Hand-over after the visit to the farm-equipment hire firm.

They want a battery-powered crop-spraying drone, a hexacopter, to hire out by the day. Growers fly it, often after an hour's instruction. Units come back muddy, wet with chemicals and knocked about, and are hosed down before the next hire. They and their partner depots will take 400 a year.

What it must do:
- Carry 16 kg of spray liquid and hover with it for 10 minutes.
- Run at 44.4 V and draw about 4,800 W in that hover. Their field chargers are planned round this.
- Spray a full load within one charge, in a band at least 4 m wide.
- Take off from a trailer deck 2.7 m across, with nothing overhanging.
- Fold to pass a van bay 1.2 m wide and 750 mm high. One person folds it, in wet gloves and without tools.
- Weigh no more than 28 kg with batteries and an empty tank, so that two people can lift it.
- Meet IP54, outdoors and wet.
- Survive a landing with its full loaded weight on one side.

Their terrain radar must fit at the front, looking forward and down. It has four M4 screws on a rectangle 84 mm wide and 61 mm high.

Arms, landing gear and propeller blades will get broken. The depots have hex keys and a bench, and want to change any of these without stripping the machine.

The builder is a light-metal and plastics shop with its own assembly benches. It can't lay up or press fibre laminate. Assembly is by hand.

---

**1. What 16 kg of liquid asks of the rotors**

My mass budget is 21.9 kg with batteries and an empty tank. A tally of the pieces comes nearer 24.9 kg, so I size for 24.9 + 16 = 40.9 kg, or 6.8 kg per rotor.

Ten minutes at 4,800 W takes 800 Wh. Two 22.2 V, 22 Ah packs in series give 44.4 V and 977 Wh.

The propellers are 762 mm (30 inch) across, 815 mm from the centre. Neighbours are also 815 mm apart, which leaves 53 mm between tips.
- 24 inch propellers lose: induced power rises as 1/diameter, so 4,800 x 30/24 = 6,000 W, or 1,000 Wh in ten minutes.
- 34 inch propellers would fill the whole 2.7 m deck, and fold to about 1.14 m, leaving 30 mm a side in the van.

A pair of blades needs an estimated 2.4 N m at 2,750 rpm in hover, and 5.5 N m at 4,200 rpm for 15.4 kg. The motor gives 3 N m lasting and 5.5 N m peak. At 100 rpm/V it drives the propeller directly, so there is no gearbox to service.

Two 6901 bearings stand 20 mm apart in the motor's tower. A washer and screw under the lower one carry the lift. I take 160 N as one rotor's full thrust.

**2. Arms that fold beside the body**

The arms fold sideways by 115 degrees about a vertical pin, 448 mm from the centre. If they folded down, the pods would hang 480 - 367 - 45 = 68 mm above the van's floor, with the propellers outermost.

At the joint, full thrust gives 160 x 0.367 = 59 N m. An over-centre clamp would carry it, but stands outside the tube, where it gets knocked. I use a fork and tongue inside a 55 mm screw sleeve. Its lip pulls the faces together, and its bore splints both halves. Besides the friction of its own clamping, only an O-ring's drag, about 2 N m, resists its running back. Four solid lugs on the sleeve reach 40 mm from its axis, 4 mm short of the neighbour's folded pod, and the spray hose dips below their circle.

At 10 N m the sleeve clamps with about 1,000 N. The joint then starts to tip on its rim at 1,000 x 0.024 = 24 N m, about the moment in loaded hover. Above that, lip and thread take the load: 59 / 0.046 = 1.3 kN. So the joint can work in flight, and it isn't shown that the sleeve stays tight. It needs a positive catch, which isn't in the model yet, or a vibration test that proves the O-ring enough.

The arms are bought carbon tube, 40 x 37 mm. The inner tube is weakest at its 6.1 mm mast hole: 160 x 0.652 = 104 N m on 1,430 mm³ gives 73 MPa, before the local peak at the hole's edge.

**3. A centre that six arms pull on**

At the middle of its clamp each arm brings 160 x 0.696 = 111 N m. A single 4 mm aluminium plate, 58 mm wide at the clamp, would see 111,000 / 155 = 720 MPa. Two 2 mm plates with 48 mm between them take the moment as forces in their planes: 111 / 0.050 = 2.2 kN, or 19 MPa over the same width. Saddles, caps, leg blocks and posts fill the gap.

**4. Tank, packs and landing gear as one stack**

The tank hangs between the legs, with the packs strapped on its deck. In a landing their weight goes straight into the legs and not through the body.

Each side is one 18 x 2 mm tube bent to a U, so there are no tees to crack. With the full 400 N on one skid, each leg takes 200 N at 0.157 m from its socket's mouth: 31 N m on 363 mm³, or 86 MPa of sideways bending in 6061-T6.

The tank is HDPE with 3.5 mm walls. Sixteen blind inserts are moulded in, so no fastener pierces it. Four of them take the radar on the sloping front.

**5. Spray that stays off the machine**

Four 110 degree nozzles hang under the side and rear rotors, so that the drone flies away from its own spray. Each gives 0.39 L/min at 3 bar. At 4 bar the four give 4 x 0.39 x √(4/3) = 1.8 L/min, and 16 litres last 8.9 minutes. The pump is rated at 5 L/min, with a bypass at 5 bar.

Each drop rod hangs on a silicone sleeve, so that a knock bends the sleeve and not the rod. Strainers sit in the filler, at the outlet and above each tip.

**6. Hosing down, and leads that fold**

An H-shaped seal closes the body's seam. A gasket closes the belly, and a bung closes each arm's root. A 5 mm drain under each outer arm lets out water that enters at the pod. Speed controllers are potted. The motors stay open, because their slotted bells fan air through the windings.

Each arm holds two 12 AWG power leads and a signal lead. They lie in a loose spiral that pays out the 40 mm that folding takes. Hoses run outside the arms. The packs feed the distribution board through 4 AWG leads and an anti-spark plug on a rear leg, which isolates the aircraft. Peaks of about 350 A last seconds; the plugs bear 450 A for 30 s.

**Making, at 400 aircraft a year**

- Plates and battery tray: laser-cut aluminium, the tray with bent lips.
- Saddles, caps, pod clamps, leg blocks and tank hangers: extruded 6061, sawn and drilled. Each keeps one section along its length.
- Hinge halves, motor bases and bells: turned 6061, then milled or drilled.
- Sleeves: extruded 6061 tube with four ribs, sawn, turned and milled. What is left of the ribs makes the lugs.
- Motor pods (2,400) and leg sockets (1,600): die-cast A380 with draft, machined only at seats and holes.
- Propeller hubs: milled 7075. Straps: laser-cut 7075.
- Posts, motor shafts, bearing spacers and rod mounts: turned. Mast feet: milled. Masts and drop rods: sawn from tube.
- Blades, lamp lenses and mast heads: injection moulded. Foam seals: die cut.
- Canopy and lower shell: vacuum-formed ASA, routed.
- Tank: rotationally moulded, both threaded necks included.
- Landing hoops: bent before ageing to T6.
- Bought: stators, magnet rings, controllers, packs, avionics, pump, meter, nozzles, tank caps, fittings, hoses, carbon tube, rubber seals and fasteners.

**Assembly**

1. Fit saddles, posts and distribution board to the bottom plate, then gasket and lower shell.
2. Build the motors, and screw them on their pods.
3. Bond the hinge halves into the tubes; screw the fork and rivet the tongue. Pin them and fit the sleeve. From the inner end slide on the mast foot (side arms only), then the grommet. Draw the leads through and clamp the pod.
4. Lay in the arms and plug them in. Add caps, leg blocks and top plate.
5. Fit the landing gear, with screws from above the top plate.
6. Fit tray and pump to the tank, bolt it between the legs, and add hoses and nozzles.
7. Fit lid, avionics, canopy and masts. Test with water.
8. Fit the propellers, then slide in and strap the packs.

Service: for an arm, take off canopy and lid, unplug its leads (on a side arm also the mast's) and free its hose. Remove its locating screw and slacken four cap screws, and it slides out. For a landing hoop, take off the canopy, tank bolts, socket screws and ties. A blade comes off with its hub's strap.

**Check against the brief**

- 16 kg of liquid: lift met by calculation, with 6 x 15.4 = 92 kg of thrust on full packs against 40.9 kg. The tank should hold 16 to 17 litres; to be tested by filling.
- 10 minutes' hover: to be tested. It uses 82 % of the packs' energy.
- 44.4 V: met. 4,800 W: to be tested. The shafts need 6 x 2.4 x 288 = 4,150 W, so motors and controllers must reach 86 %.
- Full load in one charge: to be tested with the hover time. Spraying at 4 bar leaves about a minute of the ten for transit.
- 4 m band: to be tested, as downwash shapes it.
- 2.7 m deck: met, 2.39 m over the blade tips.
- Van bay: met, about 1.05 m across with blades folded, and 646 mm high.
- 28 kg: met on the tally of 24.9 kg, but that is 3.0 kg over my budget.
- Folding in wet gloves: no tools needed; to be tested in wet gloves. On a plain 55 mm sleeve 10 N m is a hard grip: 10 / 0.0275 = 364 N of friction at the rim, more than a wet glove holds. On the lugs two hands push at opposite sides, 67.5 mm apart, with 10 / 0.0675 = 148 N each. A folded pod leaves no room for a hand beside the next sleeve, so all six are unlocked before the first arm folds, and locked after the last one is out.
- IP54: to be tested. The open motors rely on coated windings, and on bearings ordered with rubber seals, as 6901-2RS.
- Hosing down: not shown, as IP54 covers splashes and not a jet. Motors, packs and seals need a jet test. The firm must also name its chemicals, as solvents can crack the PC lenses and ASA covers and swell the EPDM seals.
- One-sided landing: not shown. Under the resting weight the tube passes in sideways bending, with 86 MPa against about 240 MPa at yield, but at 2.8 times that weight it stays bent. The landing shock is to be worked out for tube, socket and screws; the whole leg, with socket and screws, is to be drop-tested.
- Radar: its four screws fit. Its connection is missed: the firm has yet to name the radar's plug, voltage and signal, and from these the lead and its sealed way out of the body must be worked out. The model has neither lead nor plug for it.
- Depot repairs: met for arms, landing gear and blades, with hex keys, new cable ties and fresh thread lock. Hexagon standoffs on the lid would also need a 6 mm spanner. So four 40 mm socket screws hold canopy and lid together: they pass 34.6 mm of washer, canopy, spacer and plates, and 40 - 34.6 = 5.4 mm of thread grips in the posts. The spacers are bonded to the lid, so that none gets lost.
- An hour's instruction: to be tried with growers who are new to it.

Still open: the lock sleeves need their catch or vibration test. The flow meter hangs only about 50 mm above the ground, so stubble can reach it; before release it must move up or get a guard. The blades' bores see an estimated 42 MPa at full speed, so they need a check against the fatigue strength of wet PA6-GF30, then a spin test.

One thing I don't accept is to have only a plain radio command and the plug to stop the rotors, as the plug lies inside the ring of turning blades. So the handset is ordered with a guarded stop switch for all six rotors, and the flight controller is set to stop them by itself when the handset's signal is lost on the ground; both to be tried with the propellers off. Used in flight, the switch drops the machine.

design.py (build123d, millimetres) builds the pieces and their assembly, and ends with product, the parts list, where each made piece names the folder of its shop programs. Its other words: bodies: what moves as one, the first standing still; joins: how the copies of a body hold; joints: a tree, each at 0 in the pose drawn; stops: copies that meet at the end of a range; cables: drawn only; order: each copy with the way it comes from, and how far; show: about six seconds of the product at work; comes_out: pulls right out; yearly: how many are made in a year; spec: the ratings, loads, sizes and flows of such a product; drives: what moves each axis; tools: tool points with their payload; balances: it walks, flies, swims or balances. Part 1 of 4:

FILE: design.py
"""Agricultural spraying hexacopter, 16 kg of liquid, 1,630 mm between opposite rotors."""

import functools
import math

from build123d import *


def sin(a):
    return math.sin(math.radians(a))


def cos(a):
    return math.cos(math.radians(a))


def tan(a):
    return math.tan(math.radians(a))


# ---------------------------------------------------------------- sizes
# Layout. The nose points to -y; arm 0 points to +x, and the others follow anticlockwise.
ARM_Z = 480
ROTOR_R = 815
ARM_ANGLES = range(0, 360, 60)
ARMS = range(len(ARM_ANGLES))
SPRAY_ARMS = (0, 1, 2, 3)
MAST_ARMS = (0, 3)
PLAIN_ARMS = [k for k in ARMS if k not in MAST_ARMS]
ROTOR_ANGLES = (105, 15, 165, 78, 165, 110)
CLEAR = {3: 3.4, 4: 4.5, 5: 5.5, 6: 6.6}  # clearance holes

# Covers, about the arm plane
WAIST = ((0, 150), (22, 162), (60, 178), (90, 171))  # one quarter: direction of each side, distance from the centre
COVER_WALL, COVER_EDGE, COVER_DRAFT, COVER_SEAM = 1.8, 8, 4, 1
SEAM_WEB, SEAM_LIP, SEAM_H = 1.25, 1, 6  # H-shaped seal, its web squeezed by a fifth
BELLY_GASKET_W = 6
ROOF_X, ROOF_Y, ROOF_CORNER_Y = 63, 100, 80
ROOF_SIDE_SLOPE, ROOF_END_SLOPE, ROOF_CORNER_SLOPE = 10, 21, 17
ARM_NOTCH_D, ARM_FLANGE_D, LEG_HOLE_D = 45, 52, 58
STATUS_D, STATUS_Z = 14, -14
MAIN_HOLE_D, PUMP_SOCKET_Y, PUMP_PLUG_HOLE = 40, 100, 26  # for the main leads, and for the plug of pump and flow meter
MAST_GROMMET_D, MAST_GROMMET_Y = 10, 35  # behind the arm, level with the status light; the mast's plug passes

# Centre frame
PLATE_T, PLATE_INSET, PLATE_CORNER, PLATE_GAP = 2, 7, 10, 48
PLATE_Z = PLATE_GAP / 2
OPENING_R = 62
SUPPLY_HOLE = ((0, -108), 16)
SADDLE_R, SADDLE_L, SADDLE_W, SADDLE_GAP = 119, 48, 58, 1
SADDLE_SCREWS = [(x, y) for x in (-14, 14) for y in (-24.5, 24.5)]
LOCATING_HOLE = 4.1
BLOCK_BOSS_D, BLOCK_WEB = 7.5, 1.6  # between the plates, over each leg
BUNG_L, BUNG_SQUEEZE = 8, 0.6
POST_D, POST_THREAD = 7, 9
INNER_POSTS = [(x, y) for x in (-52, 52) for y in (-56, 56)]
OUTER_POSTS = [(x, y) for x in (-22, 22) for y in (-148, 148)]
SHELL_STANDOFF, CANOPY_STANDOFF, STUD_L, COVER_WASHER = 7, 28, 8, (7, 3.2, 0.8)  # the rubber washer takes up the formed wall's tolerance; drawn as squeezed
LID = (128, 176)
LID_SLOT_X, LID_SLOT = 46, (76, 16)
LID_Z = PLATE_Z + 2 * PLATE_T
ROOF_Z = LID_Z + CANOPY_STANDOFF + COVER_WALL
BELLY_Z = -(PLATE_Z + PLATE_T + SHELL_STANDOFF + COVER_WALL)

# Distribution board and avionics
BOARD_T, BOARD_R, BOARD_STANDOFF, STANDOFF_D = 2.4, 55, 8, 4.2
BOARD_SCREWS = [(47 * cos(a), 47 * sin(a)) for a in (30, 150, 210, 330)]
BOARD_Z = -PLATE_Z - PLATE_T + BOARD_STANDOFF
MAIN_PAD_Y, MAIN_PAD_HOLE = 10, 7
XT60, XT30 = (17, 15.5, 8.2), (14, 10.2, 5.2)  # AMASS sockets: length, width, height
XT60_PITCH, XT60_PINS_R, XT60_HOLE = 7.2, BOARD_R - 15.4, 2.7
XT30_PITCH, XT30_PINS_R, XT30_HOLE = 5, BOARD_R - 14.1, 1.9
PLUG_L, PLUG_GRIP = 16, 0.03
AUX_ANGLES = (90, 270)  # pump, power module
MAIN_LEAD, ARM_LEAD, AUX_LEAD, SIGNAL_LEAD = 10.5, 4.4, 3.5, 2.5  # 4 AWG, 12 AWG, two of 20 AWG, signals
ARM_LEAD_Z, SIGNAL_Z, MAST_LEAD_Z, PUMP_LEAD_X = BOARD_Z + BOARD_T + XT60[2] / 2, 2, 9, 3.5
CONTROLLER, POWER_MODULE, RECEIVER = (48, 72, 17), (54, 34, 20), (50, 36, 13)
MODULE_Y = 64
PANEL_THREAD, PANEL_FLANGE, PANEL_BACK, PANEL_NUT, PANEL_NOSE = 16, (22, 2), 16, (19, 3), (14, 13)  # sealed socket, M16 x 1
PUMP_PLUG_D, PUMP_PLUG_TOP, PUMP_PLUG_L, PUMP_PLUG_HEADING = 20, -6, 26, -33

# Arms and folding joints
TUBE_D, TUBE_BORE = 40, 37
HINGE_R = 448
HEAD_D, FORK_HEAD, TONGUE_HEAD = 48.4, 24, 19
SPIGOT_D, SPIGOT_L, SPIGOT_BORE, HINGE_BORE, FORK_WEB, TONGUE_WEB = 36.7, 40, 33, 26, 34, 11
LOCK_THREAD, LOCK_PITCH, LOCK_THREAD_Z, LOCK_TURNS = 50, 3, -9, 13  # a stub trapezoidal thread, centred on its root
LOCK_FLANK, LOCK_FLOOR, LOCK_SEATED = 15, 1.35, 0.09  # its flanks; the width of its groove's floor; tight, the sleeve has taken up the backlash
LOCK_RING, LOCK_GROOVE_W, LOCK_LAND = (47, 2), 2.7, 1.4  # O-ring, whose drag of about 2 N m keeps the sleeve from running back
LOCK_GROOVE_Z = LOCK_LAND - FORK_HEAD
FORK_THREAD_END = LOCK_GROOVE_Z + LOCK_GROOVE_W
PIVOT_Y, PIVOT_D, PIVOT_L, PIVOT_PLAY, PIN_PRESS = 18.5, 4, 20, 0.05, 0.02
KNUCKLE_R, KNUCKLE_ROOT_R, FORK_W = 5.5, 5.2, 12.2
HINGE_SPRING, HINGE_SPRING_H = (10, 4.2, 0.6), 0.7  # a disc spring presses the tongue on the lower ear: 1.2 N m of friction, 3 N at the pod
RELIEF_R, RELIEF_FLOOR, SPOT_D, SPOT_X = 16, 5.9, 6, 10.8
FOLD = 115
FORK_SCREW_Z, TONGUE_RIVET_Z = -30, -30
RIVET_D, RIVET_HOLE, RIVET_HEAD, RIVET_BULB, RIVET_SUNK = 3.2, 3.3, 6, 4.6, 0.25  # countersunk 120 degrees, so that the sleeve passes
SLEEVE_D, SLEEVE_LIP, SLEEVE_BORE = 55, 3, HEAD_D + 0.1
SLEEVE_L = FORK_HEAD + TONGUE_HEAD + SLEEVE_LIP
SLEEVE_MOUTH, SLEEVE_THREAD, SLEEVE_RELIEF, SLEEVE_LIP_D = 50.3, (4.6, 15), 4.5, 40.6
FLUTES, FLUTE_D, FLUTE_DEPTH, FLUTE_L = 12, 10, 0.9, 26
LUGS, LUG_R, LUG_W, LUG_L = 4, 40, 8, 18  # for wet gloves to push on; the neighbour's folded pod stays 4 mm outside their circle
INNER_FROM, INNER_TO = SADDLE_R - SADDLE_L / 2, HINGE_R - FORK_HEAD
OUTER_FROM, OUTER_TO = HINGE_R + TONGUE_HEAD, ROTOR_R - 55
ARM_DRAIN_R, ARM_DRAIN_D = ROTOR_R - 104, 5  # in the tube's underside, for the water that comes in at its end and can't pass the pod's neck

# Motor pod, about the rotor's axis and the arm plane
POD_D, POD_BOTTOM, POD_TOP, POD_FLOOR, POD_BORE, POD_DRAFT = 89, -15, 22, -12, 80, 1.5
PAD_D, PAD_Z = 36, -19
BASE_SEAT_D, BASE_Z, CAST_STOCK, CAST_FILLET = 84, 18, 0.5, 0.6
MOTOR_SCREWS = [(x, y) for x in (-16, 16) for y in (-31, 31)]
MOTOR_SCREW_Z = 12
CLAMP_FROM, CLAMP_STOP, CLAMP_D, CLAMP_L, CLAMP_W = -97, -54, 47, 41, 64
CLAMP_X, CLAMP_GAP, CLAMP_LUG = -76, 1, 5
CLAMP_SCREWS = [(x, y) for x in (-12, 12) for y in (-27, 27)]
CLAMP_BOSS_H, NECK_WALL = 9, 3.5
POD_BOSS_D, POD_BOSS_Z = 9, -26  # for the screw that sets the rotor upright and keeps the pod on its tube
ESC, ESC_X = (52, 44, 18), -7
LAMP_FROM, LAMP_R, LAMP_W, LAMP_H, LAMP_WALL, LAMP_BOARD_T = 20, 42, 48, 9, 1.6, 1.6
LAMP_SCREWS = [(28.5, -16), (28.5, 16)]
LAMP_LEAD, LAMP_LEAD_D = (34.5, 0), 3  # this hole and the lens's rim are sealed with neutral silicone
POD_DRAIN, POD_DRAIN_D = (0, 33), 3

# Motor
BASE_T, TOWER_D, TOWER_TOP, TOWER_LIP_D, STATOR_SEAT_D = 6, 29.95, 49, 20.5, 36
BEARING_BORE, BEARING_D, BEARING_W, BEARING_LAND = 12, 24, 6, 15.8  # 6901, ordered as 6901-2RS with rubber seals
BEARING_Z = (21.5, 41.5)
BEARING_SEAT_D, JOURNAL_D = BEARING_D - 0.01, BEARING_BORE - 0.02  # 24 N7; the inner rings slide up to the preload, and are bonded
CIRCLIP_D, CIRCLIP_T, CIRCLIP_GROOVE = 25.2, 1.2, 1.3  # DIN 472 for a 24 bore
STATOR_D, STATOR_H, STATOR_Z, SLOTS, MAGNETS = 83, 18, 30, 36, 42
PHASE_HOLE, PHASE_HOLE_D, PHASE_PLUG_D, PHASE_PLUG_Z, PHASE_PIN = (-27, 0), 15, 12, (14, 26), (3.5, 8)
PHASE_PINS = [(2.9 * cos(a), 2.9 * sin(a)) for a in (0, 120, 240)]
RING_BORE, RING_FROM, RING_TO = 86.6, 26, 55
BELL_TOP, BELL_UNDER, BELL_BOSS_D, BELL_BOSS_Z, WAVE_H = 60, 52.5, 42, 50.5, 0.6
FAN_SLOTS, FAN_SLOT_W, FAN_FROM, FAN_TOP = 12, 10, 28, 58  # the bell is a centrifugal fan
PILOT_D, PILOT_H, RETAINER_T = 15, 2.5, 1.2

# Propeller, 30 x 15 inch
HUB_W, HUB_H, HUB_FOOT, HUB_FOOT_H = 22, 9, (28, 38), 4
HUB_SCREWS = [(x, y) for x in (-9, 9) for y in (-14.5, 14.5)]
BLADE_PIVOT, STRAP_T = 28, 3
BUSH_D, BUSH_L, WASHER_T, EYE_D, EYE_BORE = 12, 19, 1.5, 38, 12.2  # 42 MPa at the bore at full speed, 18 in hover
EYE_BOSS_D, EYE_WEB, EYE_RIM, EYE_BLEND = 19.8, 5.4, 4.6, 1.5  # a boss on a tapering disc, which runs out into the root
BLADE_WASHER = (20, 12.4)
SPRING_GAP, SPRING_STRIP = 1, 0.3  # a wave washer under the blade gives the pivot 0.4 N m of friction; the lift bears on the strap
EYE_H = BUSH_L - 2 * WASHER_T - SPRING_GAP
BUSH_FOOT = -EYE_H / 2 - WASHER_T - SPRING_GAP
BLADE_Z = BELL_TOP + HUB_H - BUSH_FOOT
BLADE_LAND = 0.9
BLADE_SWING = (-138, 139)  # to the hub and to the other blade
# A pair lifts 6.8 kg at 2,750 rpm and 2.4 N m; on full packs 15.4 kg at 4,200 rpm and 5.5 N m. Thick and little cambered, it untwists by less than a degree.
# From the pivot: distance, leading edge, trailing edge, thickness, pitch angle, camber
BLADE_ROWS = ((3, 17.5, -17.5, 5.6, 0, 0), (20, 19, -19, 6.2, 3, 0), (42, 19, -26, 6.2, 14, 0.3), (66, 22, -35, 6.2, 21, 0.8), (95, 26, -44, 5.8, 19, 1.3),
              (135, 26, -45, 5.2, 16.5, 1.5), (185, 24, -41, 4.4, 14, 1.4), (240, 19, -34, 3.5, 12.5, 1.1), (290, 14, -26, 2.6, 11.5, 0.7), (330, 8, -19, 1.9, 10.5, 0.4),
              (353, -1, -14, 1.5, 10, 0.2))

# Spray rods, about the rotor's axis and the arm plane
MOUNT_D, MOUNT_FLANGE, MOUNT_H, MOUNT_SPIGOT = 34, 10, 20, 22
MOUNT_SCREWS = [(0, -13), (0, 13)]
JOINT_D, JOINT_BORE, JOINT_L = 18, 11.6, 57
JOINT_TIES, JOINT_PIN, JOINT_PIN_HOLE, JOINT_PIN_GRIP = (-49, -84), (3, 16), 3.1, 2.7  # a cross pin under each tie keeps the nozzle from turning
ROD_D, ROD_WALL, ROD_TOP, ROD_END = 12, 1, -68, -198
JOINT_Z = PAD_Z - MOUNT_H - JOINT_L
NOZZLE_SCREW_Z, NOZZLE_BOSS, NOZZLE_INLET_X, NOZZLE_CAP_Z = -190, 20, -14, -233
NOZZLE_SPIGOT, NOZZLE_BORE, NOZZLE_CAP_H = (14, 10), 9, 27
TIP_FLATS, TIP_FLANGE, TIP_END, TIP_ORIFICE, TIP_SCREEN = 8, 2, -33, 0.6, (8, 22)
COUPLER_AT, COUPLER_SLOPE = (-40, 0, -83), 43

# Masts
MAST_R, MAST_D, MAST_WALL, MAST_FROM, MAST_TO = 163, 6, 1.5, 18.5, 147
FOOT_D, FOOT_L, FOOT_TOP, FOOT_LUG = 47, 14, 36, 28
FOOT_SLIT, FOOT_LUG_OVER, FOOT_LUG_UNDER, FOOT_SCREW_R = 2, 14, 6, 23.5  # the foot pinches the arm with a screw in front, clear of the lead
MAST_HEAD_D, MAST_HEAD_SOCKET, MAST_HEAD_H, MAST_HEAD_FILLET = 56, 9, 11, 0.5
MAST_L = MAST_TO - MAST_FROM - MAST_HEAD_FILLET
MAST_PLUG_D, MAST_PLUG_L, MAST_PLUG_Y, MAST_PLUG_IN, MAST_TIE_Z = 7, 12, 15, 2, 88  # the lead runs down behind the mast

# Landing gear
LEG_X, LEG_Y, LEG_Z = 101.5, 64, ARM_Z - PLATE_Z - PLATE_T
LEG_LEAN, LEG_SPREAD = 21, 22
LEG_D, LEG_WALL, LEG_BEND, LEG_START, LEG_CHAMFER = 18, 2, 50, 8, 0.5
LEG_DROP = (LEG_Z - LEG_D / 2) / cos(LEG_LEAN)
LEG_TILT = math.degrees(math.acos(cos(LEG_LEAN) * cos(LEG_SPREAD)))
LEG_HEADING = math.degrees(math.atan2(sin(LEG_SPREAD), sin(LEG_LEAN) * cos(LEG_SPREAD)))
CORNERS = ((1, -1), (1, 1), (-1, 1), (-1, -1))
SOCKET_D, SOCKET_L, SOCKET_BORE, SOCKET_FLANGE, SOCKET_FLANGE_T = 26, 42, 18.1, (34, 44), 6
SOCKET_SCREWS = [(x, y) for x in (-11, 11) for y in (-15.5, 15.5)]
LEG_BOLT_S, LEG_BOLT_PAD = 28, 15
HANGER_S, HANGER_L, HANGER_R, HANGER_FOOT, HANGER_FOOT_T = 129, 44, 12, 36, 4
HANGER_BOLT, HANGER_SCREWS, HANGER_LUG, HANGER_SLIT = (26, -14), [(-16, -10), (-16, 10)], 6, 1.5

# Tank, about the point of its flat bottom under the aircraft's centre
TANK_Z, TANK_WALL, TANK_EDGE = 136, 3.5, 8
DECK_Z, DECK_FROM, SHOULDER_Z, SHOULDER_X, TANK_REAR = 199, -110, 234, 92, 165
NOSE_Y, NOSE_R, CREASE_Y, CREASE_Z = -229, 51, -182, 96
CHIN_SLOPE, BREAST_SLOPE, CHEEK_SWEEP = 45, 41, 41
FILLER_D, OUTLET_D, OUTLET_Y = 85, 60, 85  # buttress threads S85 x 6 and S60 x 6 (DIN 61), moulded with the tank
NECK_H, NECK_PITCH, NECK_TURNS, NECK_LEAD_IN, NECK_FILLET = 20, 6, 1.5, 3, 2
BUTTRESS_H, BUTTRESS_CREST, BUTTRESS_FLANKS, BUTTRESS_PLAY = 2.5, 1, (10, 30), 0.5
FILLER_BORE, OUTLET_BORE = 68, 46
INSERTS = {4: (7, 10, 12), 6: (10, 14, 16)}  # thread: across the flats, collar, length
INSERT_FLANGE, INSERT_FLOOR, INSERT_COVER, INSERT_GROOVE = 1.5, 1.5, 3.3, (0.7, 2)  # the groove's depth and width
RADAR_X, RADAR_DOWN = 42, (22, 83)
DIMPLE_L, DIMPLE_R, DIMPLE_DEPTH = 28, 8, 2  # between the lower pair
SEAL_FREE, SEAL_T, SEAL_SEAT, SEAL_GRIP = 3, 2, 1.5, 0.4  # foam liners, squeezed by a third with 2 N m on the cap
STRAINER_SEAT_D, STRAINER_SUNK, STRAINER_H = 73, 1, 48  # a countersink in the neck, inside the seal's land
SCREEN_D, SCREEN_L, SCREEN_WALL, SCREEN_SPIGOT = 30, 40, 1.5, 5  # suction strainer
CAP_WALL, CAP_SKIRT, CAP_DEPTH, CAP_RIB = 3.2, 2.6, 18, (3, 2.2)  # top; wall beyond the thread; inside height; height and width of a grip rib
CAP_RIBS, VENT_D, PORT_D, PORT_PITCH, PORT_BOSS, PORT_THREAD_L, PORT_CORE = 12, 12, 13.157, 1.337, 20, 11, 11.8  # the port is G1/4
TRAY, TRAY_Y, TRAY_WASHER = (220, 228), 15, (9, 4.3, 0.8)
TRAY_LIP_W, TRAY_LIP_H, TRAY_LIP_CORNER, TRAY_BEND = 180, 12, 3, 2  # a stop at each end of the packs
TRAY_SCREWS = [(x, y) for x in (-102, 102) for y in (-100, 100)]
PACK, PACK_GAP = (91, 230, 64), 4
PACK_STRAPS, STRAP_W, WEB_T = (-60, 60), 25, 1.2
TRAY_Z = TANK_Z + DECK_Z + INSERT_FLANGE

# Pump and plumbing
PUMP_Y, PUMP_AXIS, PUMP_FOOT_T = -25, -28, 4
PUMP_SCREWS = [(x, y) for x in (-36, 36) for y in (-8, 32)]
PUMP_INLET_Y, PUMP_OUTLET = -71, (-36, -16, -14.5)
BYPASS_AT, BYPASS_D = (17, -14), 13  # the valve that returns liquid to the inlet at 5 bar
FEED, BRANCH, GRIP, COLLET_BITE = (12, 8), (8, 5), 14, 0.2  # hoses: outside, bore; depth in a push-in fitting, and how much its collet and seal close on them
FEED_BENDS, BRANCH_BEND = (40, 30), 30
METER_AT, METER_L, ELBOW_HEADING = (46, -35, 66), 64, -55
TEE_Y, TEE_ARM = 44, 20
Y_AT, Y_LEAN, Y_L, Y_PITCH = (292, -26, -12), 45, 42, 13  # down the rear leg, beside it, off the legs' plane
TIE_S, TIE_R, TIE_W, TIE_T = 175, (330, 690), 4, 1
HOSE_BESIDE_LEG = 10
MAIN_PLUG, MAIN_PLUG_S, MAIN_PLUG_BEHIND = (44, 22, 70), 222, 8  # clear of the hoses
PLUG_TONGUE, LATCH_W, LATCH_Y, LATCH_T, LATCH_BARB, LATCH_REACH = (36, 14, 14), 10, 7.5, 1.5, 0.6, (6, 10)

UP = (Align.CENTER, Align.CENTER, Align.MIN)
DOWN = (Align.CENTER, Align.CENTER, Align.MAX)


# ---------------------------------------------------------------- places
CENTRE = Pos(0, 0, ARM_Z)
TANK = Pos(0, 0, TANK_Z)
FLIP = Rot(180, 0, 0)
ALONG_X = Rot(0, 90, 0)
PUMP = Pos(0, PUMP_Y, TANK_Z - INSERT_FLANGE)
FILLER = TANK * Pos(0, NOSE_Y, SHOULDER_Z + NECK_H)
OUTLET = TANK * Pos(0, OUTLET_Y, -NECK_H) * FLIP
PORT_Z = TANK_Z - NECK_H - SEAL_T - CAP_WALL - PORT_BOSS
ELBOW = Pos(0, OUTLET_Y, PORT_Z) * Rot(0, 0, ELBOW_HEADING)
TEE = Pos(PUMP_OUTLET[0], TEE_Y, TANK_Z - INSERT_FLANGE + PUMP_OUTLET[2])


def at(place, x=0, y=0, z=0):
    return (place * Pos(x, y, z)).position


def way(place, x=0, y=0, z=0):
    return (at(place, x, y, z) - at(place)).normalized()


def arm(k):
    return CENTRE * Rot(0, 0, ARM_ANGLES[k])


def pod(k):
    return arm(k) * Pos(ROTOR_R, 0, 0)


def rotor(k):
    return pod(k) * Rot(0, 0, ROTOR_ANGLES[k] - ARM_ANGLES[k])


def pivot(k, end):
    """A blade's pivot; x runs along the blade."""
    return rotor(k) * Rot(0, 0, 180 * end) * Pos(BLADE_PIVOT, 0, BLADE_Z)


def arm_face(k):
    """Distance of the cover's side that the arm passes."""
    return dict(WAIST)[0 if k in MAST_ARMS else 60]


def leg(sx, sy):
    """Where a leg meets the bottom plate: z runs up the leg, y outward from the plane of the hoop."""
    up = Vector(-sx * sin(LEG_LEAN) * cos(LEG_SPREAD), -sy * sin(LEG_SPREAD), cos(LEG_LEAN) * cos(LEG_SPREAD))
    return Plane((sx * LEG_X, sy * LEG_Y, LEG_Z), x_dir=Vector(sx * cos(LEG_LEAN), 0, sin(LEG_LEAN)).cross(up), z_dir=up).location


def by_rear_leg(sx, down, behind, outside):
    return at(leg(sx, 1), -sx * behind, outside, -down)


def socket_flange(sx, sy):
    return Pos(sx * LEG_X, sy * LEG_Y, LEG_Z) * Rot(0, 0, math.degrees(math.atan2(sy * sin(LEG_HEADING), sx * cos(LEG_HEADING))))


def socket(sx, sy):
    return socket_flange(sx, sy) * Rot(0, -LEG_TILT, 0)


def hoop(sx):
    """x runs along the skid, y up the slope of the legs."""
    return Plane((sx * LEG_X, 0, LEG_Z), x_dir=(0, sx, 0), z_dir=(sx * cos(LEG_LEAN), 0, sin(LEG_LEAN))).location


def hanger(sx, sy):
    return leg(sx, sy) * Pos(0, 0, -HANGER_S)


def tank_bolt(sx, sy):
    """On the tank's side; z points outward."""
    return hanger(sx, sy) * Pos(sx * sy * HANGER_BOLT[0], -HANGER_R - INSERT_FLANGE, HANGER_BOLT[1]) * Rot(-90, 0, 0)


def y_piece(sx):
    return leg(sx, 1) * Pos(-sx * Y_AT[1], Y_AT[2], -Y_AT[0]) * Rot(-Y_LEAN, 0, 0)


TRAY_INSERTS = [TANK * Pos(x, TRAY_Y + y, DECK_Z) for x, y in TRAY_SCREWS]
PUMP_INSERTS = [TANK * Pos(x, PUMP_Y + y, 0) * FLIP for x, y in PUMP_SCREWS]
RADAR_INSERTS = [TANK * Pos(x, CREASE_Y + s * cos(BREAST_SLOPE), CREASE_Z - s * sin(BREAST_SLOPE)) * Rot(180 - BREAST_SLOPE, 0, 0) for x in (-RADAR_X, RADAR_X) for s in RADAR_DOWN]
TANK_INSERTS = {4: TRAY_INSERTS + PUMP_INSERTS + RADAR_INSERTS, 6: [tank_bolt(*c) for c in CORNERS]}
SADDLE_HOLES = [tuple(at(arm(k), SADDLE_R + x, y))[:2] for k in ARMS for x, y in SADDLE_SCREWS]
SOCKET_HOLES = [tuple(at(socket_flange(*c), x, y))[:2] for c in CORNERS for x, y in SOCKET_SCREWS]
STATUS = CENTRE * Pos(0, dict(WAIST)[90] + STATUS_Z * tan(COVER_DRAFT), STATUS_Z) * Rot(-90 - COVER_DRAFT, 0, 0)
MAIN_PLUG_PLACE = leg(1, 1) * Pos(-MAIN_PLUG_BEHIND, (LEG_D + MAIN_PLUG[1]) / 2, -MAIN_PLUG_S)
PUMP_SOCKET = CENTRE * Pos(0, PUMP_SOCKET_Y, -PLATE_Z - PLATE_T) * Rot(0, 0, PUMP_PLUG_HEADING)
MAST_GROMMETS = [CENTRE * Pos(s * (dict(WAIST)[0] + STATUS_Z * tan(COVER_DRAFT)), MAST_GROMMET_Y, STATUS_Z) * Rot(0, -s * (90 - COVER_DRAFT), 0) for s in (1, -1)]
MASTS = [CENTRE * Pos(s * MAST_R, 0, 0) for s in (1, -1)]
PACKS = [Pos(s * (PACK[0] + PACK_GAP) / 2, TRAY_Y, TRAY_Z + PLATE_T) for s in (1, -1)]


# ---------------------------------------------------------------- shared features
def half_section(points):
    """The sketch of a round piece, from (radius, z)."""
    with BuildSketch(Plane.XZ) as sketch:
        with BuildLine():
            Polyline(*points, close=True)
        make_face()
    return sketch.sketch


def tube(outside, bore, length):
    with BuildPart() as part:
        Cylinder(outside / 2, length, align=UP)
        Cylinder(bore / 2, length, align=UP, mode=Mode.SUBTRACT)
    return part.part


def helical_rib(section, pitch, start, turns):
    """A section (radius, z) wound right-handed from z = start, in half turns."""
    with BuildPart() as half_turn:
        sweep(half_section(section), Helix(pitch, pitch / 2, section[0][0], mode=Mode.PRIVATE), is_frenet=True)
    return [Pos(0, 0, start + i * pitch / 2) * Rot(0, 0, 180 * i) * half_turn.part for i in range(round(2 * turns))]


def mirrored(facets, across_y=False):
    """Facets (a point, the outward normal) with their mirror images."""
    images = {}
    for (x, y, z), (a, b, c) in facets:
        for sx in (1, -1):
            for sy in (1, -1) if across_y else (1,):
                images.setdefault((round(sx * a, 6), round(sy * b, 6), c), (Vector(sx * x, sy * y, z), Vector(sx * a, sy * b, c).normalized()))
    return list(images.values())


def faceted(facets, edge, wall, blank=None):
    """The body within the facets, its edges rounded; with a wall, the room inside it."""
    with BuildPart() as part:
        add(blank or Solid.make_box(800, 800, 800, Plane((-400, -400, -400))))
        for point, normal in facets:
            split(bisect_by=Plane(point - normal * edge, z_dir=normal), keep=Keep.BOTTOM)
        offset(amount=edge - wall, kind=Kind.ARC)
    return part.part


# ---------------------------------------------------------------- covers
@functools.cache
def cover_body(side, wall):
    """The canopy (side 1) or the lower shell (-1) as a solid that runs on past the seam."""
    sides = [((r * cos(a), r * sin(a), 0), (cos(a), sin(a), side * tan(COVER_DRAFT))) for a, r in WAIST]
    roof = [((0, 0, ROOF_Z), (0, 0, 1)),
            ((ROOF_X, 0, ROOF_Z), (tan(ROOF_SIDE_SLOPE), 0, 1)),
            ((0, ROOF_Y, ROOF_Z), (0, tan(ROOF_END_SLOPE), 1)),
            ((ROOF_X, ROOF_CORNER_Y, ROOF_Z), (tan(ROOF_CORNER_SLOPE) * cos(55), tan(ROOF_CORNER_SLOPE) * sin(55), 1))]
    ends = roof if side > 0 else [((0, 0, BELLY_Z), (0, 0, -1))]
    return faceted(mirrored(sides + ends + [((0, 0, -side * 20), (0, 0, -side))], True), COVER_EDGE, wall)


def cover(side):
    with BuildPart() as part:
        add(cover_body(side, 0))
        add(cover_body(side, COVER_WALL), mode=Mode.SUBTRACT)
        split(bisect_by=Plane.XY.offset(side * COVER_SEAM / 2), keep=Keep.TOP if side > 0 else Keep.BOTTOM)
        with Locations(*[Rot(0, 0, ARM_ANGLES[k]) * Pos(arm_face(k), 0, 0) * ALONG_X for k in ARMS]):
            Cylinder(ARM_NOTCH_D / 2, 20, mode=Mode.SUBTRACT)
    return part.part


def make_canopy():
    with BuildPart() as part:
        add(cover(1))
        with Locations(*INNER_POSTS):
            Hole(CLEAR[4] / 2)
    return part.part


def make_lower_shell():
    with BuildPart() as part:
        add(cover(-1))
        with BuildSketch(Plane.XY.offset(BELLY_Z)):
            with Locations(*INNER_POSTS, *OUTER_POSTS):
                Circle(CLEAR[4] / 2)
            with Locations(*[(sx * LEG_X, sy * LEG_Y) for sx, sy in CORNERS]):
                Circle(LEG_HOLE_D / 2)
            Circle(MAIN_HOLE_D / 2)
            with Locations((0, PUMP_SOCKET_Y)):
                Circle(PUMP_PLUG_HOLE / 2)
        extrude(amount=4, both=True, mode=Mode.SUBTRACT)
        with Locations(CENTRE.inverse() * STATUS):
            Cylinder(STATUS_D / 2, 10, mode=Mode.SUBTRACT)
        with Locations(*[CENTRE.inverse() * place for place in MAST_GROMMETS]):
            Cylinder(MAST_GROMMET_D / 2, 10, mode=Mode.SUBTRACT)
    return part.part


# ---------------------------------------------------------------- centre frame
def waist_outline(inset, corner):
    sides = sorted({(b % 360, r - inset) for a, r in WAIST for b in (a, -a, 180 - a, 180 + a)})
    corners = [((r * sin(b) - s * sin(a)) / sin(b - a), (s * cos(a) - r * cos(b)) / sin(b - a)) for (a, r), (b, s) in zip(sides, sides[1:] + sides[:1])]
    with BuildSketch() as sketch:
        Polygon(*corners, align=None)
        fillet(sketch.vertices(), corner)
    return sketch.sketch


def plate_outline():
    with BuildSketch() as sketch:
        add(waist_outline(PLATE_INSET, PLATE_CORNER))
        with Locations(*SADDLE_HOLES, *SOCKET_HOLES):
            Circle(CLEAR[4] / 2, mode=Mode.SUBTRACT)
        with Locations(*INNER_POSTS, *OUTER_POSTS):
            Circle(CLEAR[3] / 2, mode=Mode.SUBTRACT)
    return sketch.sketch


def make_bottom_plate():
    with BuildPart() as part:
        extrude(plate_outline(), amount=PLATE_T)
        with Locations(*BOARD_SCREWS):
            Hole(STANDOFF_D / 2)
        Hole(MAIN_HOLE_D / 2)
        with Locations((0, PUMP_SOCKET_Y)):
            Hole(PANEL_THREAD / 2 + 0.2)
    return part.part


def make_top_plate():
    with BuildPart() as part:
        extrude(plate_outline(), amount=PLATE_T)
        with BuildSketch() as opening:
            RegularPolygon(OPENING_R, 12, major_radius=False, rotation=15)
            fillet(opening.vertices(), 10)
            with Locations(SUPPLY_HOLE[0]):
                Circle(SUPPLY_HOLE[1] / 2)
        extrude(amount=PLATE_T, mode=Mode.SUBTRACT)
        with PolarLocations(SADDLE_R, len(ARMS)):
            Hole(CLEAR[4] / 2)
    return part.part


def make_lid_plate():
    with BuildPart() as part:
        with BuildSketch():
            RectangleRounded(*LID, 16)
            with Locations((-LID_SLOT_X, 0), (LID_SLOT_X, 0)):
                SlotOverall(*LID_SLOT, rotation=90, mode=Mode.SUBTRACT)
        extrude(amount=PLATE_T)
        with Locations(*INNER_POSTS):
            Hole(CLEAR[3] / 2)
    return part.part


def saddle_section():
    """Half a clamp, with the arm's axis at the origin and the plate at -y."""
    with BuildSketch() as sketch:
        with Locations((0, -SADDLE_GAP / 2)):
            Rectangle(SADDLE_W, PLATE_Z - SADDLE_GAP / 2, align=(Align.CENTER, Align.MAX))
        Circle(TUBE_D / 2, mode=Mode.SUBTRACT)
        with BuildSketch(mode=Mode.SUBTRACT):
            with Locations((-14, -PLATE_Z), (14, -PLATE_Z)):
                Rectangle(12, 30)
            Circle(TUBE_D / 2 + 3, mode=Mode.SUBTRACT)
        fillet(sketch.vertices().filter_by(lambda v: -PLATE_Z + 1 < v.Y < -2 and abs(v.X) > 15), 1.5)
    return sketch.sketch


def half_clamp(hole):
    with BuildPart() as part:
        extrude(Plane.YZ * saddle_section(), amount=SADDLE_L / 2, both=True)
        with Locations(*SADDLE_SCREWS):
            Hole(hole / 2)
    return part.part


def make_arm_saddle():
    return half_clamp(4)


def make_arm_cap():
    """The screw in its crown locates the arm; with that one out and four slack, the arm slides out."""
    with BuildPart() as part:
        add(half_clamp(CLEAR[4]))
        Hole(4 / 2)
    return part.part


def leg_block_section():
    """A boss for each of the socket's screws, on crossed webs."""
    with BuildSketch() as sketch:
        for x, y in SOCKET_SCREWS[:2]:
            Rectangle(2 * math.hypot(x, y), BLOCK_WEB, rotation=math.degrees(math.atan2(y, x)))
        with Locations(*SOCKET_SCREWS):
            Circle(BLOCK_BOSS_D / 2)
        fillet(sketch.vertices().filter_by(lambda v: all(abs(v.Y - y) > 0.01 for _, y in SOCKET_SCREWS)), 1)
        with Locations(*SOCKET_SCREWS):
            Circle(CLEAR[4] / 2, mode=Mode.SUBTRACT)
    return sketch.sketch


def make_leg_block():
    """It hands a leg's moment to both plates, as forces in their planes."""
    with BuildPart() as part:
        extrude(leg_block_section(), amount=PLATE_Z, both=True)
    return part.part


def make_spacer_post():
    with BuildPart() as part:
        Cylinder(POST_D / 2, PLATE_GAP, align=UP)
        chamfer(part.edges().filter_by(GeomType.CIRCLE), 0.4)
        Cylinder(3 / 2, POST_THREAD, align=UP, mode=Mode.SUBTRACT)
        with Locations((0, 0, PLATE_GAP)):
            Cylinder(3 / 2, POST_THREAD, align=DOWN, mode=Mode.SUBTRACT)
    return part.part


def make_distribution_board():
    with BuildPart() as part:
        with BuildSketch():
            RegularPolygon(BOARD_R, 12, major_radius=False, rotation=15)
        extrude(amount=BOARD_T)
        with Locations(*BOARD_SCREWS):
            Hole(3.2 / 2)
        with Locations((0, -MAIN_PAD_Y), (0, MAIN_PAD_Y)):
            Hole(MAIN_PAD_HOLE / 2)
        with PolarLocations(XT60_PINS_R, len(ARMS)), GridLocations(0, XT60_PITCH, 1, 2):
            Hole(XT60_HOLE / 2)
        with PolarLocations(XT30_PINS_R, len(AUX_ANGLES), AUX_ANGLES[0]), GridLocations(0, XT30_PITCH, 1, 2):
            Hole(XT30_HOLE / 2)
    return part.part


# ---------------------------------------------------------------- arms
def make_inner_arm():
    with BuildPart() as part:
        with BuildSketch(Plane.YZ):
            Circle(TUBE_D / 2)
            Circle(TUBE_BORE / 2, mode=Mode.SUBTRACT)
        extrude(amount=INNER_TO - INNER_FROM)
        with Locations((SADDLE_R - INNER_FROM, 0, 0)):
            Cylinder(LOCATING_HOLE / 2, TUBE_D, align=UP, mode=Mode.SUBTRACT)
        with Locations((MAST_R - INNER_FROM, 0, 0)):
            Cylinder((MAST_D + 0.1) / 2, TUBE_D, align=UP, mode=Mode.SUBTRACT)
        with Locations(Pos(HINGE_R + FORK_SCREW_Z - INNER_FROM, 0, 0) * Rot(90, 0, 0)):
            Hole(CLEAR[4] / 2)
    return part.part


def rivet_places(z):
    """On the tube's skin, at both sides; z points outward."""
    return [Pos(0, s * TUBE_D / 2, z) * Rot(-90 * s, 0, 0) for s in (1, -1)]


def make_outer_arm():
    """z runs outward and x down. The rivets' holes, the pod's and the drain are drilled in one jig."""
    with BuildPart() as part:
        add(tube(TUBE_D, TUBE_BORE, OUTER_TO - OUTER_FROM))
        with Locations(*rivet_places(-TONGUE_RIVET_Z - TONGUE_HEAD)):
            CounterSinkHole(RIVET_HOLE / 2, RIVET_HEAD / 2 + RIVET_SUNK * tan(60), 5, 120)
        with Locations(Pos(0, 0, ROTOR_R + CLAMP_X - OUTER_FROM) * ALONG_X):
            Cylinder(LOCATING_HOLE / 2, TUBE_D, align=UP, mode=Mode.SUBTRACT)
        with Locations(Pos(0, 0, ARM_DRAIN_R - OUTER_FROM) * ALONG_X):
            Cylinder(ARM_DRAIN_D / 2, TUBE_D, align=UP, mode=Mode.SUBTRACT)
    return part.part


def make_arm_rivet():
    """As set; z = 0 is the tube's skin."""
    r, head, bulb = RIVET_D / 2, RIVET_HEAD / 2, RIVET_BULB / 2
    inside = math.sqrt((SPIGOT_BORE / 2) ** 2 - bulb**2) - TUBE_D / 2
    with BuildPart() as part:
        revolve(half_section([(0.9, -RIVET_SUNK), (head, -RIVET_SUNK), (r, -RIVET_SUNK - (head - r) / tan(60)), (r, inside), (bulb, inside), (bulb, inside - 1.2), (r, inside - 2), (0, inside - 2), (0, -2), (0.9, -2)]))
    return part.part


def hinge_profile(head, threaded):
    """Outside and bore of a hinge half as turned, from the spigot's end to the knuckle; z = 0 is the butting face."""
    end, r, top, web = -head - SPIGOT_L, HEAD_D / 2, KNUCKLE_R + 0.5, FORK_WEB if threaded else TONGUE_WEB
    crest, floor = LOCK_THREAD / 2, LOCK_RING[0] / 2
    collar = [(crest, -head), (crest, LOCK_GROOVE_Z), (floor, LOCK_GROOVE_Z), (floor, FORK_THREAD_END), (r, FORK_THREAD_END)] if threaded else [(r - 0.4, -head), (r, 0.4 - head)]
    outside = [(SPIGOT_D / 2 - 0.7, end), (SPIGOT_D / 2, end + 0.7), (SPIGOT_D / 2, -head), *collar, (r, top)]
    bore = [(SPIGOT_BORE / 2 + 0.4, end), (SPIGOT_BORE / 2, end + 0.4), (SPIGOT_BORE / 2, -web - (SPIGOT_BORE - HINGE_BORE) / 2), (HINGE_BORE / 2, -web), (HINGE_BORE / 2, top)]
    return outside, bore


KNUCKLE_ROOT_Y = PIVOT_Y - math.sqrt((KNUCKLE_R + KNUCKLE_ROOT_R) ** 2 - KNUCKLE_ROOT_R**2)
KNUCKLE_FLANK = 10
RELIEF_SLOPE = FOLD - 91  # the mate's flank lands on this floor when the arm is folded
RELIEF_CENTRE = Vector(PIVOT_Y, 0) + Vector(sin(RELIEF_SLOPE), cos(RELIEF_SLOPE)) * (RELIEF_R - RELIEF_FLOOR)


def knuckle_line():
    """The butting face and the knuckle, in (y, z)."""
    centre, root = Vector(PIVOT_Y, 0), Vector(KNUCKLE_ROOT_Y, KNUCKLE_ROOT_R)
    blend = centre + (root - centre).normalized() * KNUCKLE_R
    flank = centre + Vector(cos(KNUCKLE_FLANK), sin(KNUCKLE_FLANK)) * KNUCKLE_R
    with BuildLine() as line:
        Line((-HEAD_D / 2 - 2, 0), (KNUCKLE_ROOT_Y, 0))
        RadiusArc((KNUCKLE_ROOT_Y, 0), blend, -KNUCKLE_ROOT_R)
        RadiusArc(blend, flank, KNUCKLE_R)
        Line(flank, flank + Vector(sin(KNUCKLE_FLANK), -cos(KNUCKLE_FLANK)) * 4)
    return line.wire()


def hinge_half(head, threaded, reliefs, pin_hole):
    """reliefs: from and to along the pivot, where the other half's knuckle lies."""
    outside, bore = hinge_profile(head, threaded)
    with BuildPart() as part:
        revolve(half_section(outside + bore[::-1]))
        with BuildSketch(Plane.YZ):
            with BuildLine():
                add(line := knuckle_line())
                Polyline(line @ 1, (HEAD_D, HEAD_D), (-HEAD_D, HEAD_D), line @ 0)
            make_face()
        extrude(amount=HEAD_D, both=True, mode=Mode.SUBTRACT)
        for start, end in reliefs:
            with BuildSketch(Plane.YZ.offset(start)):
                with Locations(RELIEF_CENTRE + Vector(cos(RELIEF_SLOPE), -sin(RELIEF_SLOPE)) * 15):
                    SlotCenterToCenter(30, 2 * RELIEF_R, rotation=-RELIEF_SLOPE)
            extrude(amount=end - start, dir=(1, 0, 0), mode=Mode.SUBTRACT)
        with Locations(Pos(0, PIVOT_Y, 0) * ALONG_X):
            Hole(pin_hole / 2)
    return part.part


FORK_RELIEFS, TONGUE_RELIEFS = [(-FORK_W / 2, FORK_W / 2)], [(-HEAD_D / 2, -FORK_W / 2), (FORK_W / 2 - HINGE_SPRING_H, HEAD_D / 2)]


def lock_thread(root, crest, entry, end, rib_z):
    """From its chamfered entry to its end; a rib's middle crosses +x at rib_z, a little below both."""
    rise, inward = math.copysign(1, crest - root), math.copysign(1, end - entry)
    height = abs(crest - root)
    flank = [(root + rise * h, (LOCK_PITCH - LOCK_FLOOR) / 2 - h * tan(LOCK_FLANK)) for h in (-0.3, height)]
    with BuildPart() as blank:
        revolve(half_section([(root - rise, entry - inward), (crest + rise, entry + inward * (height + 1)), (crest + rise, end), (root - rise, end)]))
    ribs = helical_rib([(r, -z) for r, z in flank] + flank[::-1], LOCK_PITCH, rib_z, math.ceil((max(entry, end) - rib_z) / LOCK_PITCH + 0.3))
    return [solid for rib in ribs if (inside := rib & blank.part) for solid in inside.solids()]


FORK_RIB_Z = -20.5
SLEEVE_RIB_Z = FORK_RIB_Z + FORK_HEAD - LOCK_PITCH / 2 + LOCK_SEATED


def make_hinge_fork():
    with BuildPart() as part:
        add(hinge_half(FORK_HEAD, True, FORK_RELIEFS, PIVOT_D - PIN_PRESS))
        add(lock_thread(HEAD_D / 2, LOCK_THREAD / 2, LOCK_THREAD_Z, FORK_THREAD_END, FORK_RIB_Z))
        with Locations(Pos(SPOT_X, PIVOT_Y, 0) * ALONG_X):
            Cylinder(SPOT_D / 2, 15, align=UP, mode=Mode.SUBTRACT)
        with Locations(Pos(0, 0, FORK_SCREW_Z) * Rot(90, 0, 0)):
            Hole(4 / 2)
    return part.part


def make_hinge_tongue():
    with BuildPart() as part:
        add(hinge_half(TONGUE_HEAD, False, TONGUE_RELIEFS, PIVOT_D + PIVOT_PLAY))
        with Locations(*rivet_places(TONGUE_RIVET_Z)):
            Hole(RIVET_HOLE / 2, 6)
    return part.part


def make_hinge_spring():
    """As fitted; its rim bears on the tongue."""
    outside, bore, t = HINGE_SPRING
    with BuildPart() as part:
        revolve(half_section([(outside / 2, 0), (outside / 2, t), (bore / 2, HINGE_SPRING_H), (bore / 2, HINGE_SPRING_H - t)]))
    return part.part


SLEEVE_INSIDE = [(SLEEVE_MOUTH / 2 + 0.4, 0), (SLEEVE_MOUTH / 2, 1), *[(d / 2, SLEEVE_THREAD[1] + SLEEVE_RELIEF) for d in (SLEEVE_MOUTH, SLEEVE_BORE)],
                 *[(d / 2, SLEEVE_L - SLEEVE_LIP) for d in (SLEEVE_BORE, SLEEVE_LIP_D)], (SLEEVE_LIP_D / 2, SLEEVE_L)]
SLEEVE_OUTSIDE = [(SLEEVE_D / 2 - 0.8, 0), (SLEEVE_D / 2, 0.8), (SLEEVE_D / 2, SLEEVE_L - 1), (SLEEVE_D / 2 - 1, SLEEVE_L)]


def make_lock_sleeve():
    """A union nut: it screws on the fork, and its lip draws the tongue against it, with 1,000 N at 10 N m. Its bore splints both halves."""
    with BuildPart() as part:
        revolve(half_section(SLEEVE_OUTSIDE + SLEEVE_INSIDE[::-1]))
        add(lock_thread(SLEEVE_MOUTH / 2, SLEEVE_BORE / 2, *SLEEVE_THREAD, SLEEVE_RIB_Z))
        with Locations((0, 0, SLEEVE_L)), PolarLocations((SLEEVE_D + FLUTE_D) / 2 - FLUTE_DEPTH, FLUTES):
            Cylinder(FLUTE_D / 2, FLUTE_L, align=DOWN, mode=Mode.SUBTRACT)
        with BuildSketch(Plane.XY.offset(SLEEVE_L - 2)) as lugs:
            with PolarLocations(SLEEVE_D / 2 - 2, LUGS):
                Rectangle(LUG_R - SLEEVE_D / 2 + 2, LUG_W, align=(Align.MIN, Align.CENTER))
            fillet(lugs.vertices().filter_by(lambda v: math.hypot(v.X, v.Y) > LUG_R - 1), 3)
        extrude(amount=-LUG_L)
    return part.part


# ---------------------------------------------------------------- motor pod
def pod_room():
    """The inside of the cup, round the columns for the motor's screws and the bosses for the lamp's."""
    r = POD_BORE / 2
    with BuildPart() as room:
        revolve(half_section([(0, POD_FLOOR), (r - 1.5, POD_FLOOR), (r, POD_FLOOR + 1.5), (r + 1, POD_TOP + 1), (0, POD_TOP + 1)]))
        for x, y in MOTOR_SCREWS:
            with BuildSketch(Plane.XY.offset(POD_FLOOR)):
                with Locations(Vector(x, y) * 1.2):
                    SlotCenterPoint((0, 0), Vector(x, y) * 0.2, 15)
            extrude(amount=BASE_Z + CAST_STOCK - POD_FLOOR, taper=2, mode=Mode.SUBTRACT)
        with Locations(*[(x, y, POD_FLOOR) for x, y in LAMP_SCREWS]):
            Cone(4, 3.6, 3, align=UP, mode=Mode.SUBTRACT)
        corners = room.edges().filter_by(lambda e: e.bounding_box().min.Z < BASE_Z and abs(e.center().Z - POD_FLOOR - 3) > 0.01)
        fillet(corners.filter_by(lambda e: e.geom_type != GeomType.LINE or 1 < e.length < 20), CAST_FILLET)
    return room.part


def neck_core(reach):
    """The cable way from the arm into the cup."""
    r, start = TUBE_D / 2 - NECK_WALL - 0.5, -POD_BORE / 2 + 5
    with BuildPart() as core:
        with Locations(Pos(start, 0, 0) * Rot(0, -90, 0)):
            Cone(r, r + reach * tan(2), reach, align=UP)
        split(bisect_by=Plane((start, 0, POD_FLOOR + 2), z_dir=(-sin(2), 0, cos(2))))
    return core.part


def tube_seat():
    with BuildPart() as seat:
        with Locations(Pos(CLAMP_STOP + 5, 0, 0) * Rot(0, -90, 0)):
            Cylinder(TUBE_D / 2, 100, align=UP)
        split(bisect_by=Plane((CLAMP_STOP, 0, 0), z_dir=(-cos(2), 0, sin(2))))
    return seat.part


def screw_wells():
    with BuildPart() as wells:
        with Locations(*[(x, y, POD_BOTTOM) for x, y in MOTOR_SCREWS]):
            Cone(5.2, 4.1, MOTOR_SCREW_Z - POD_BOTTOM, align=UP)
        fillet(wells.edges().filter_by(GeomType.CIRCLE).group_by(Axis.Z)[-1], 0.5)
    return wells.part


@functools.cache
def pod_casting():
    r, lean = POD_D / 2, tan(POD_DRAFT)
    with BuildPart() as neck:
        with Locations(Pos(-r + 10, 0, 0) * Rot(0, -90, 0)):
            Cylinder(TUBE_D / 2 - 0.2, 22, align=UP)
        split(bisect_by=Plane.XY.offset(POD_BOTTOM + 1))
    with BuildPart() as clamp:
        revolve(Rot(0, 90, 0) * half_section([(0, CLAMP_FROM), (CLAMP_D / 2, CLAMP_FROM), (CLAMP_D / 2, CLAMP_STOP), (CLAMP_D / 2 - 2, CLAMP_STOP + 2.5), (0, CLAMP_STOP + 4)]), axis=Axis.X)
        split(bisect_by=Plane.XY, keep=Keep.BOTTOM)
        with BuildSketch():
            Polygon((CLAMP_FROM, -26), (CLAMP_STOP, -26), (-26, -32), (-26, 32), (CLAMP_STOP, 26), (CLAMP_FROM, 26), align=None)
        extrude(amount=-3, taper=3)
        with Locations(*[(CLAMP_X + x, y) for x, y in CLAMP_SCREWS]):
            Cone(4.9, 5.3, CLAMP_BOSS_H, align=DOWN)
        with Locations((CLAMP_X, 0, POD_BOSS_Z)):
            Cone(POD_BOSS_D / 2, POD_BOSS_D / 2 + 0.4, 5, align=UP)
        fillet(clamp.edges(Select.NEW), CAST_FILLET)
        split(bisect_by=Plane((CLAMP_FROM, 0, 0), z_dir=(cos(2), 0, sin(2))))
    with BuildPart() as part:
        revolve(half_section([(0, PAD_Z), (PAD_D / 2 - 0.5, PAD_Z), (PAD_D / 2 + 0.5, POD_BOTTOM), (r + POD_BOTTOM * lean, POD_BOTTOM), (r, 0), (r - POD_TOP * lean, POD_TOP), (0, POD_TOP)]))
        fillet(part.edges().filter_by(GeomType.CIRCLE).filter_by_position(Axis.Z, POD_BOTTOM, POD_BOTTOM).sort_by(SortBy.RADIUS)[-1], 2)
        fillet(part.edges().filter_by(GeomType.CIRCLE).filter_by_position(Axis.Z, POD_BOTTOM, POD_BOTTOM).sort_by(SortBy.RADIUS)[0], CAST_FILLET)
        add([neck.part, clamp.part])
        add([pod_room(), tube_seat(), neck_core(25)], mode=Mode.SUBTRACT)
        add(screw_wells(), mode=Mode.SUBTRACT)
        with Locations((0, 0, PAD_Z)):
            Cone(8.5, 8, POD_BOTTOM - PAD_Z, align=UP, mode=Mode.SUBTRACT)
        fillet(part.edges().filter_by(GeomType.CIRCLE).filter_by(lambda e: abs(e.radius - 8) < 0.01), CAST_FILLET)
    return part.part


def make_motor_pod():
    with BuildPart() as part:
        add(pod_casting())
        with Locations((0, 0, BASE_Z)):
            Cylinder(BASE_SEAT_D / 2, 10, align=UP, mode=Mode.SUBTRACT)
        with Locations(*MOTOR_SCREWS):
            Hole(CLEAR[4] / 2)
        with Locations((CLAMP_X, 0), *[(CLAMP_X + x, y) for x, y in CLAMP_SCREWS]):
            Hole(4 / 2)
        with Locations(*LAMP_SCREWS, *MOUNT_SCREWS):
            Hole(3 / 2)
        with Locations(LAMP_LEAD):
            Hole(LAMP_LEAD_D / 2)
        with Locations(POD_DRAIN):
            Hole(POD_DRAIN_D / 2)
    return part.part


def pod_clamp_section():
    with BuildSketch() as sketch:
        Circle(CLAMP_D / 2)
        with Locations((0, CLAMP_GAP)):
            Rectangle(CLAMP_W, CLAMP_LUG, align=(Align.CENTER, Align.MIN))
            Rectangle(CLAMP_W, CLAMP_D, align=(Align.CENTER, Align.MIN), mode=Mode.INTERSECT)
        Circle(TUBE_D / 2, mode=Mode.SUBTRACT)
        fillet(sketch.vertices().filter_by(lambda v: abs(v.Y - CLAMP_GAP - CLAMP_LUG) < 0.01), 0.8)
    return sketch.sketch


def make_pod_clamp():
    with BuildPart() as part:
        extrude(Plane.YZ * pod_clamp_section(), amount=CLAMP_L / 2, both=True)
        with Locations(*CLAMP_SCREWS):
            Hole(CLEAR[4] / 2)
    return part.part


def lamp_outline(inset):
    with BuildSketch() as sketch:
        Circle(LAMP_R - inset)
        with Locations((LAMP_FROM + inset, 0)):
            Rectangle(LAMP_R, LAMP_W - 2 * inset, align=(Align.MIN, Align.CENTER), mode=Mode.INTERSECT)
        fillet(sketch.vertices().filter_by(lambda v: abs(v.Y) > 1), 4 - inset)
    return sketch.sketch

def lens_room():
    with BuildPart() as room:
        extrude(lamp_outline(LAMP_WALL), amount=LAMP_WALL - LAMP_H, taper=2)
        fillet(room.edges().group_by(Axis.Z)[0], 0.6)
    return room.part


def lens_holes():
    with BuildPart() as pins:
        with Locations(*[(x, y, -LAMP_BOARD_T) for x, y in LAMP_SCREWS]):
            Cone(CLEAR[3] / 2 + 0.1, CLEAR[3] / 2, LAMP_H - LAMP_BOARD_T, align=DOWN)
    return pins.part


def make_lamp_lens():
    with BuildPart() as part:
        extrude(lamp_outline(0), amount=-LAMP_H, taper=2)
        fillet(part.edges().group_by(Axis.Z)[0], 2)
        add(lens_room(), mode=Mode.SUBTRACT)
        with Locations(*[(x, y, -LAMP_BOARD_T) for x, y in LAMP_SCREWS]):
            Cone(3.3, 3.1, LAMP_H - LAMP_BOARD_T - 1, align=DOWN)
        fillet(part.edges(Select.NEW), 0.6)
        add(lens_holes(), mode=Mode.SUBTRACT)
    return part.part


def make_lamp_board():
    with BuildPart() as part:
        extrude(lamp_outline(LAMP_WALL + 0.5), amount=LAMP_BOARD_T)
        with Locations(*LAMP_SCREWS):
            Hole(3.2 / 2)
        with Locations(LAMP_LEAD):
            Hole(LAMP_LEAD_D / 2)
    return part.part


# ---------------------------------------------------------------- motor
BASE_D = BASE_SEAT_D - 0.1
BASE_OUTSIDE = [(BASE_D / 2 - 0.5, BASE_Z), (BASE_D / 2, BASE_Z + 0.5), (BASE_D / 2, BASE_Z + BASE_T - 0.5), (BASE_D / 2 - 0.5, BASE_Z + BASE_T), (STATOR_SEAT_D / 2, BASE_Z + BASE_T),
                (STATOR_SEAT_D / 2, STATOR_Z), (TOWER_D / 2, STATOR_Z), (TOWER_D / 2, TOWER_TOP - 1), (TOWER_D / 2 - 0.5, TOWER_TOP)]
BASE_BORE = [(BEARING_D / 2 + 0.5, BASE_Z), (BEARING_SEAT_D / 2, BASE_Z + 0.5), (BEARING_SEAT_D / 2, BEARING_Z[1] + BEARING_W), (TOWER_LIP_D / 2, BEARING_Z[1] + BEARING_W), (TOWER_LIP_D / 2, TOWER_TOP)]


def make_motor_base():
    with BuildPart() as part:
        revolve(half_section(BASE_OUTSIDE + BASE_BORE[::-1]))
        with Locations((0, 0, BEARING_Z[0])):
            Cylinder(CIRCLIP_D / 2, CIRCLIP_GROOVE, align=DOWN, mode=Mode.SUBTRACT)
        with Locations(*MOTOR_SCREWS):
            Hole(4 / 2)
        with Locations(PHASE_HOLE):
            Hole(PHASE_HOLE_D / 2)
    return part.part


BELL_NOSE_Z = BEARING_Z[1] + BEARING_W + WAVE_H
BELL_OUTSIDE = [(BEARING_LAND / 2, BELL_NOSE_Z), (BEARING_LAND / 2, BELL_BOSS_Z), (BELL_BOSS_D / 2, BELL_BOSS_Z), (BELL_BOSS_D / 2 + 2, BELL_UNDER), (RING_BORE / 2 - 0.33, BELL_UNDER),
                (RING_BORE / 2 - 0.03, BELL_UNDER + 0.3), (RING_BORE / 2 - 0.03, RING_TO), (POD_D / 2, RING_TO), (POD_D / 2, BELL_TOP - 1), (POD_D / 2 - 2, BELL_TOP)]
BELL_MOUTH = [(BEARING_BORE / 2 + 0.4, BELL_TOP), (BEARING_BORE / 2, BELL_TOP - 0.7)]


def make_motor_bell():
    """Its slots fling air out over the magnet ring; the air comes in under the ring, and rises through the windings and the stator's hub."""
    with BuildPart() as part:
        revolve(half_section(BELL_OUTSIDE + BELL_MOUTH + [(BEARING_BORE / 2, BELL_NOSE_Z)]))
        with BuildSketch(Plane.XY.offset(FAN_TOP)):
            with PolarLocations(FAN_FROM + POD_D / 4, FAN_SLOTS):
                SlotCenterToCenter(POD_D / 2, FAN_SLOT_W)
        extrude(amount=BELL_BOSS_Z - FAN_TOP, mode=Mode.SUBTRACT)
        with Locations(*HUB_SCREWS):
            Hole(3 / 2)
    return part.part


SHAFT_PRESS, SHAFT_THREAD_L = 0.03, 11
SHAFT_OUTSIDE = [(BEARING_BORE / 2 - 0.4, BEARING_Z[0]), (JOURNAL_D / 2, BEARING_Z[0] + 0.4), (JOURNAL_D / 2, BELL_NOSE_Z), ((BEARING_BORE + SHAFT_PRESS) / 2, BELL_NOSE_Z + 0.5),
                 ((BEARING_BORE + SHAFT_PRESS) / 2, BELL_TOP), (PILOT_D / 2 - 0.02, BELL_TOP), (PILOT_D / 2 - 0.02, BELL_TOP + PILOT_H - 0.5), (PILOT_D / 2 - 0.52, BELL_TOP + PILOT_H)]


def make_motor_shaft():
    with BuildPart() as part:
        revolve(half_section([(0, BEARING_Z[0]), *SHAFT_OUTSIDE, (0, BELL_TOP + PILOT_H)]))
        with Locations((0, 0, BEARING_Z[0])):
            Cylinder(5 / 2, SHAFT_THREAD_L, align=UP, mode=Mode.SUBTRACT)
    return part.part


SPACER = (BEARING_D - 0.2, 21, BEARING_Z[1] - BEARING_Z[0] - BEARING_W)


def make_bearing_spacer():
    return tube(*SPACER)


def make_stator():
    """Wound and coated; the phase leads leave the underside of its hub, and end in the plug."""
    with BuildPart() as part:
        with BuildSketch():
            Circle(STATOR_D / 2)
            Circle(STATOR_D / 2 - 1.2, mode=Mode.SUBTRACT)
            with PolarLocations(STATOR_D / 2, SLOTS, start_angle=180 / SLOTS):
                Rectangle(4, 1.8, mode=Mode.SUBTRACT)
            with PolarLocations(STATOR_D / 2 - 7, SLOTS):
                Rectangle(13, 2.6)
            Circle(29.5)
            Circle(15, mode=Mode.SUBTRACT)
            with PolarLocations(22.5, 5, start_angle=-108, angular_range=270):
                Circle(4.5, mode=Mode.SUBTRACT)
        extrude(amount=STATOR_H)
        with BuildSketch(Plane.XY.offset(-3.5)):
            with PolarLocations(0, SLOTS):
                Polygon((30.5, -2.2), (39.5, -3), (39.5, 3), (30.5, 2.2), align=None)
        extrude(amount=STATOR_H + 7)
    return part.part
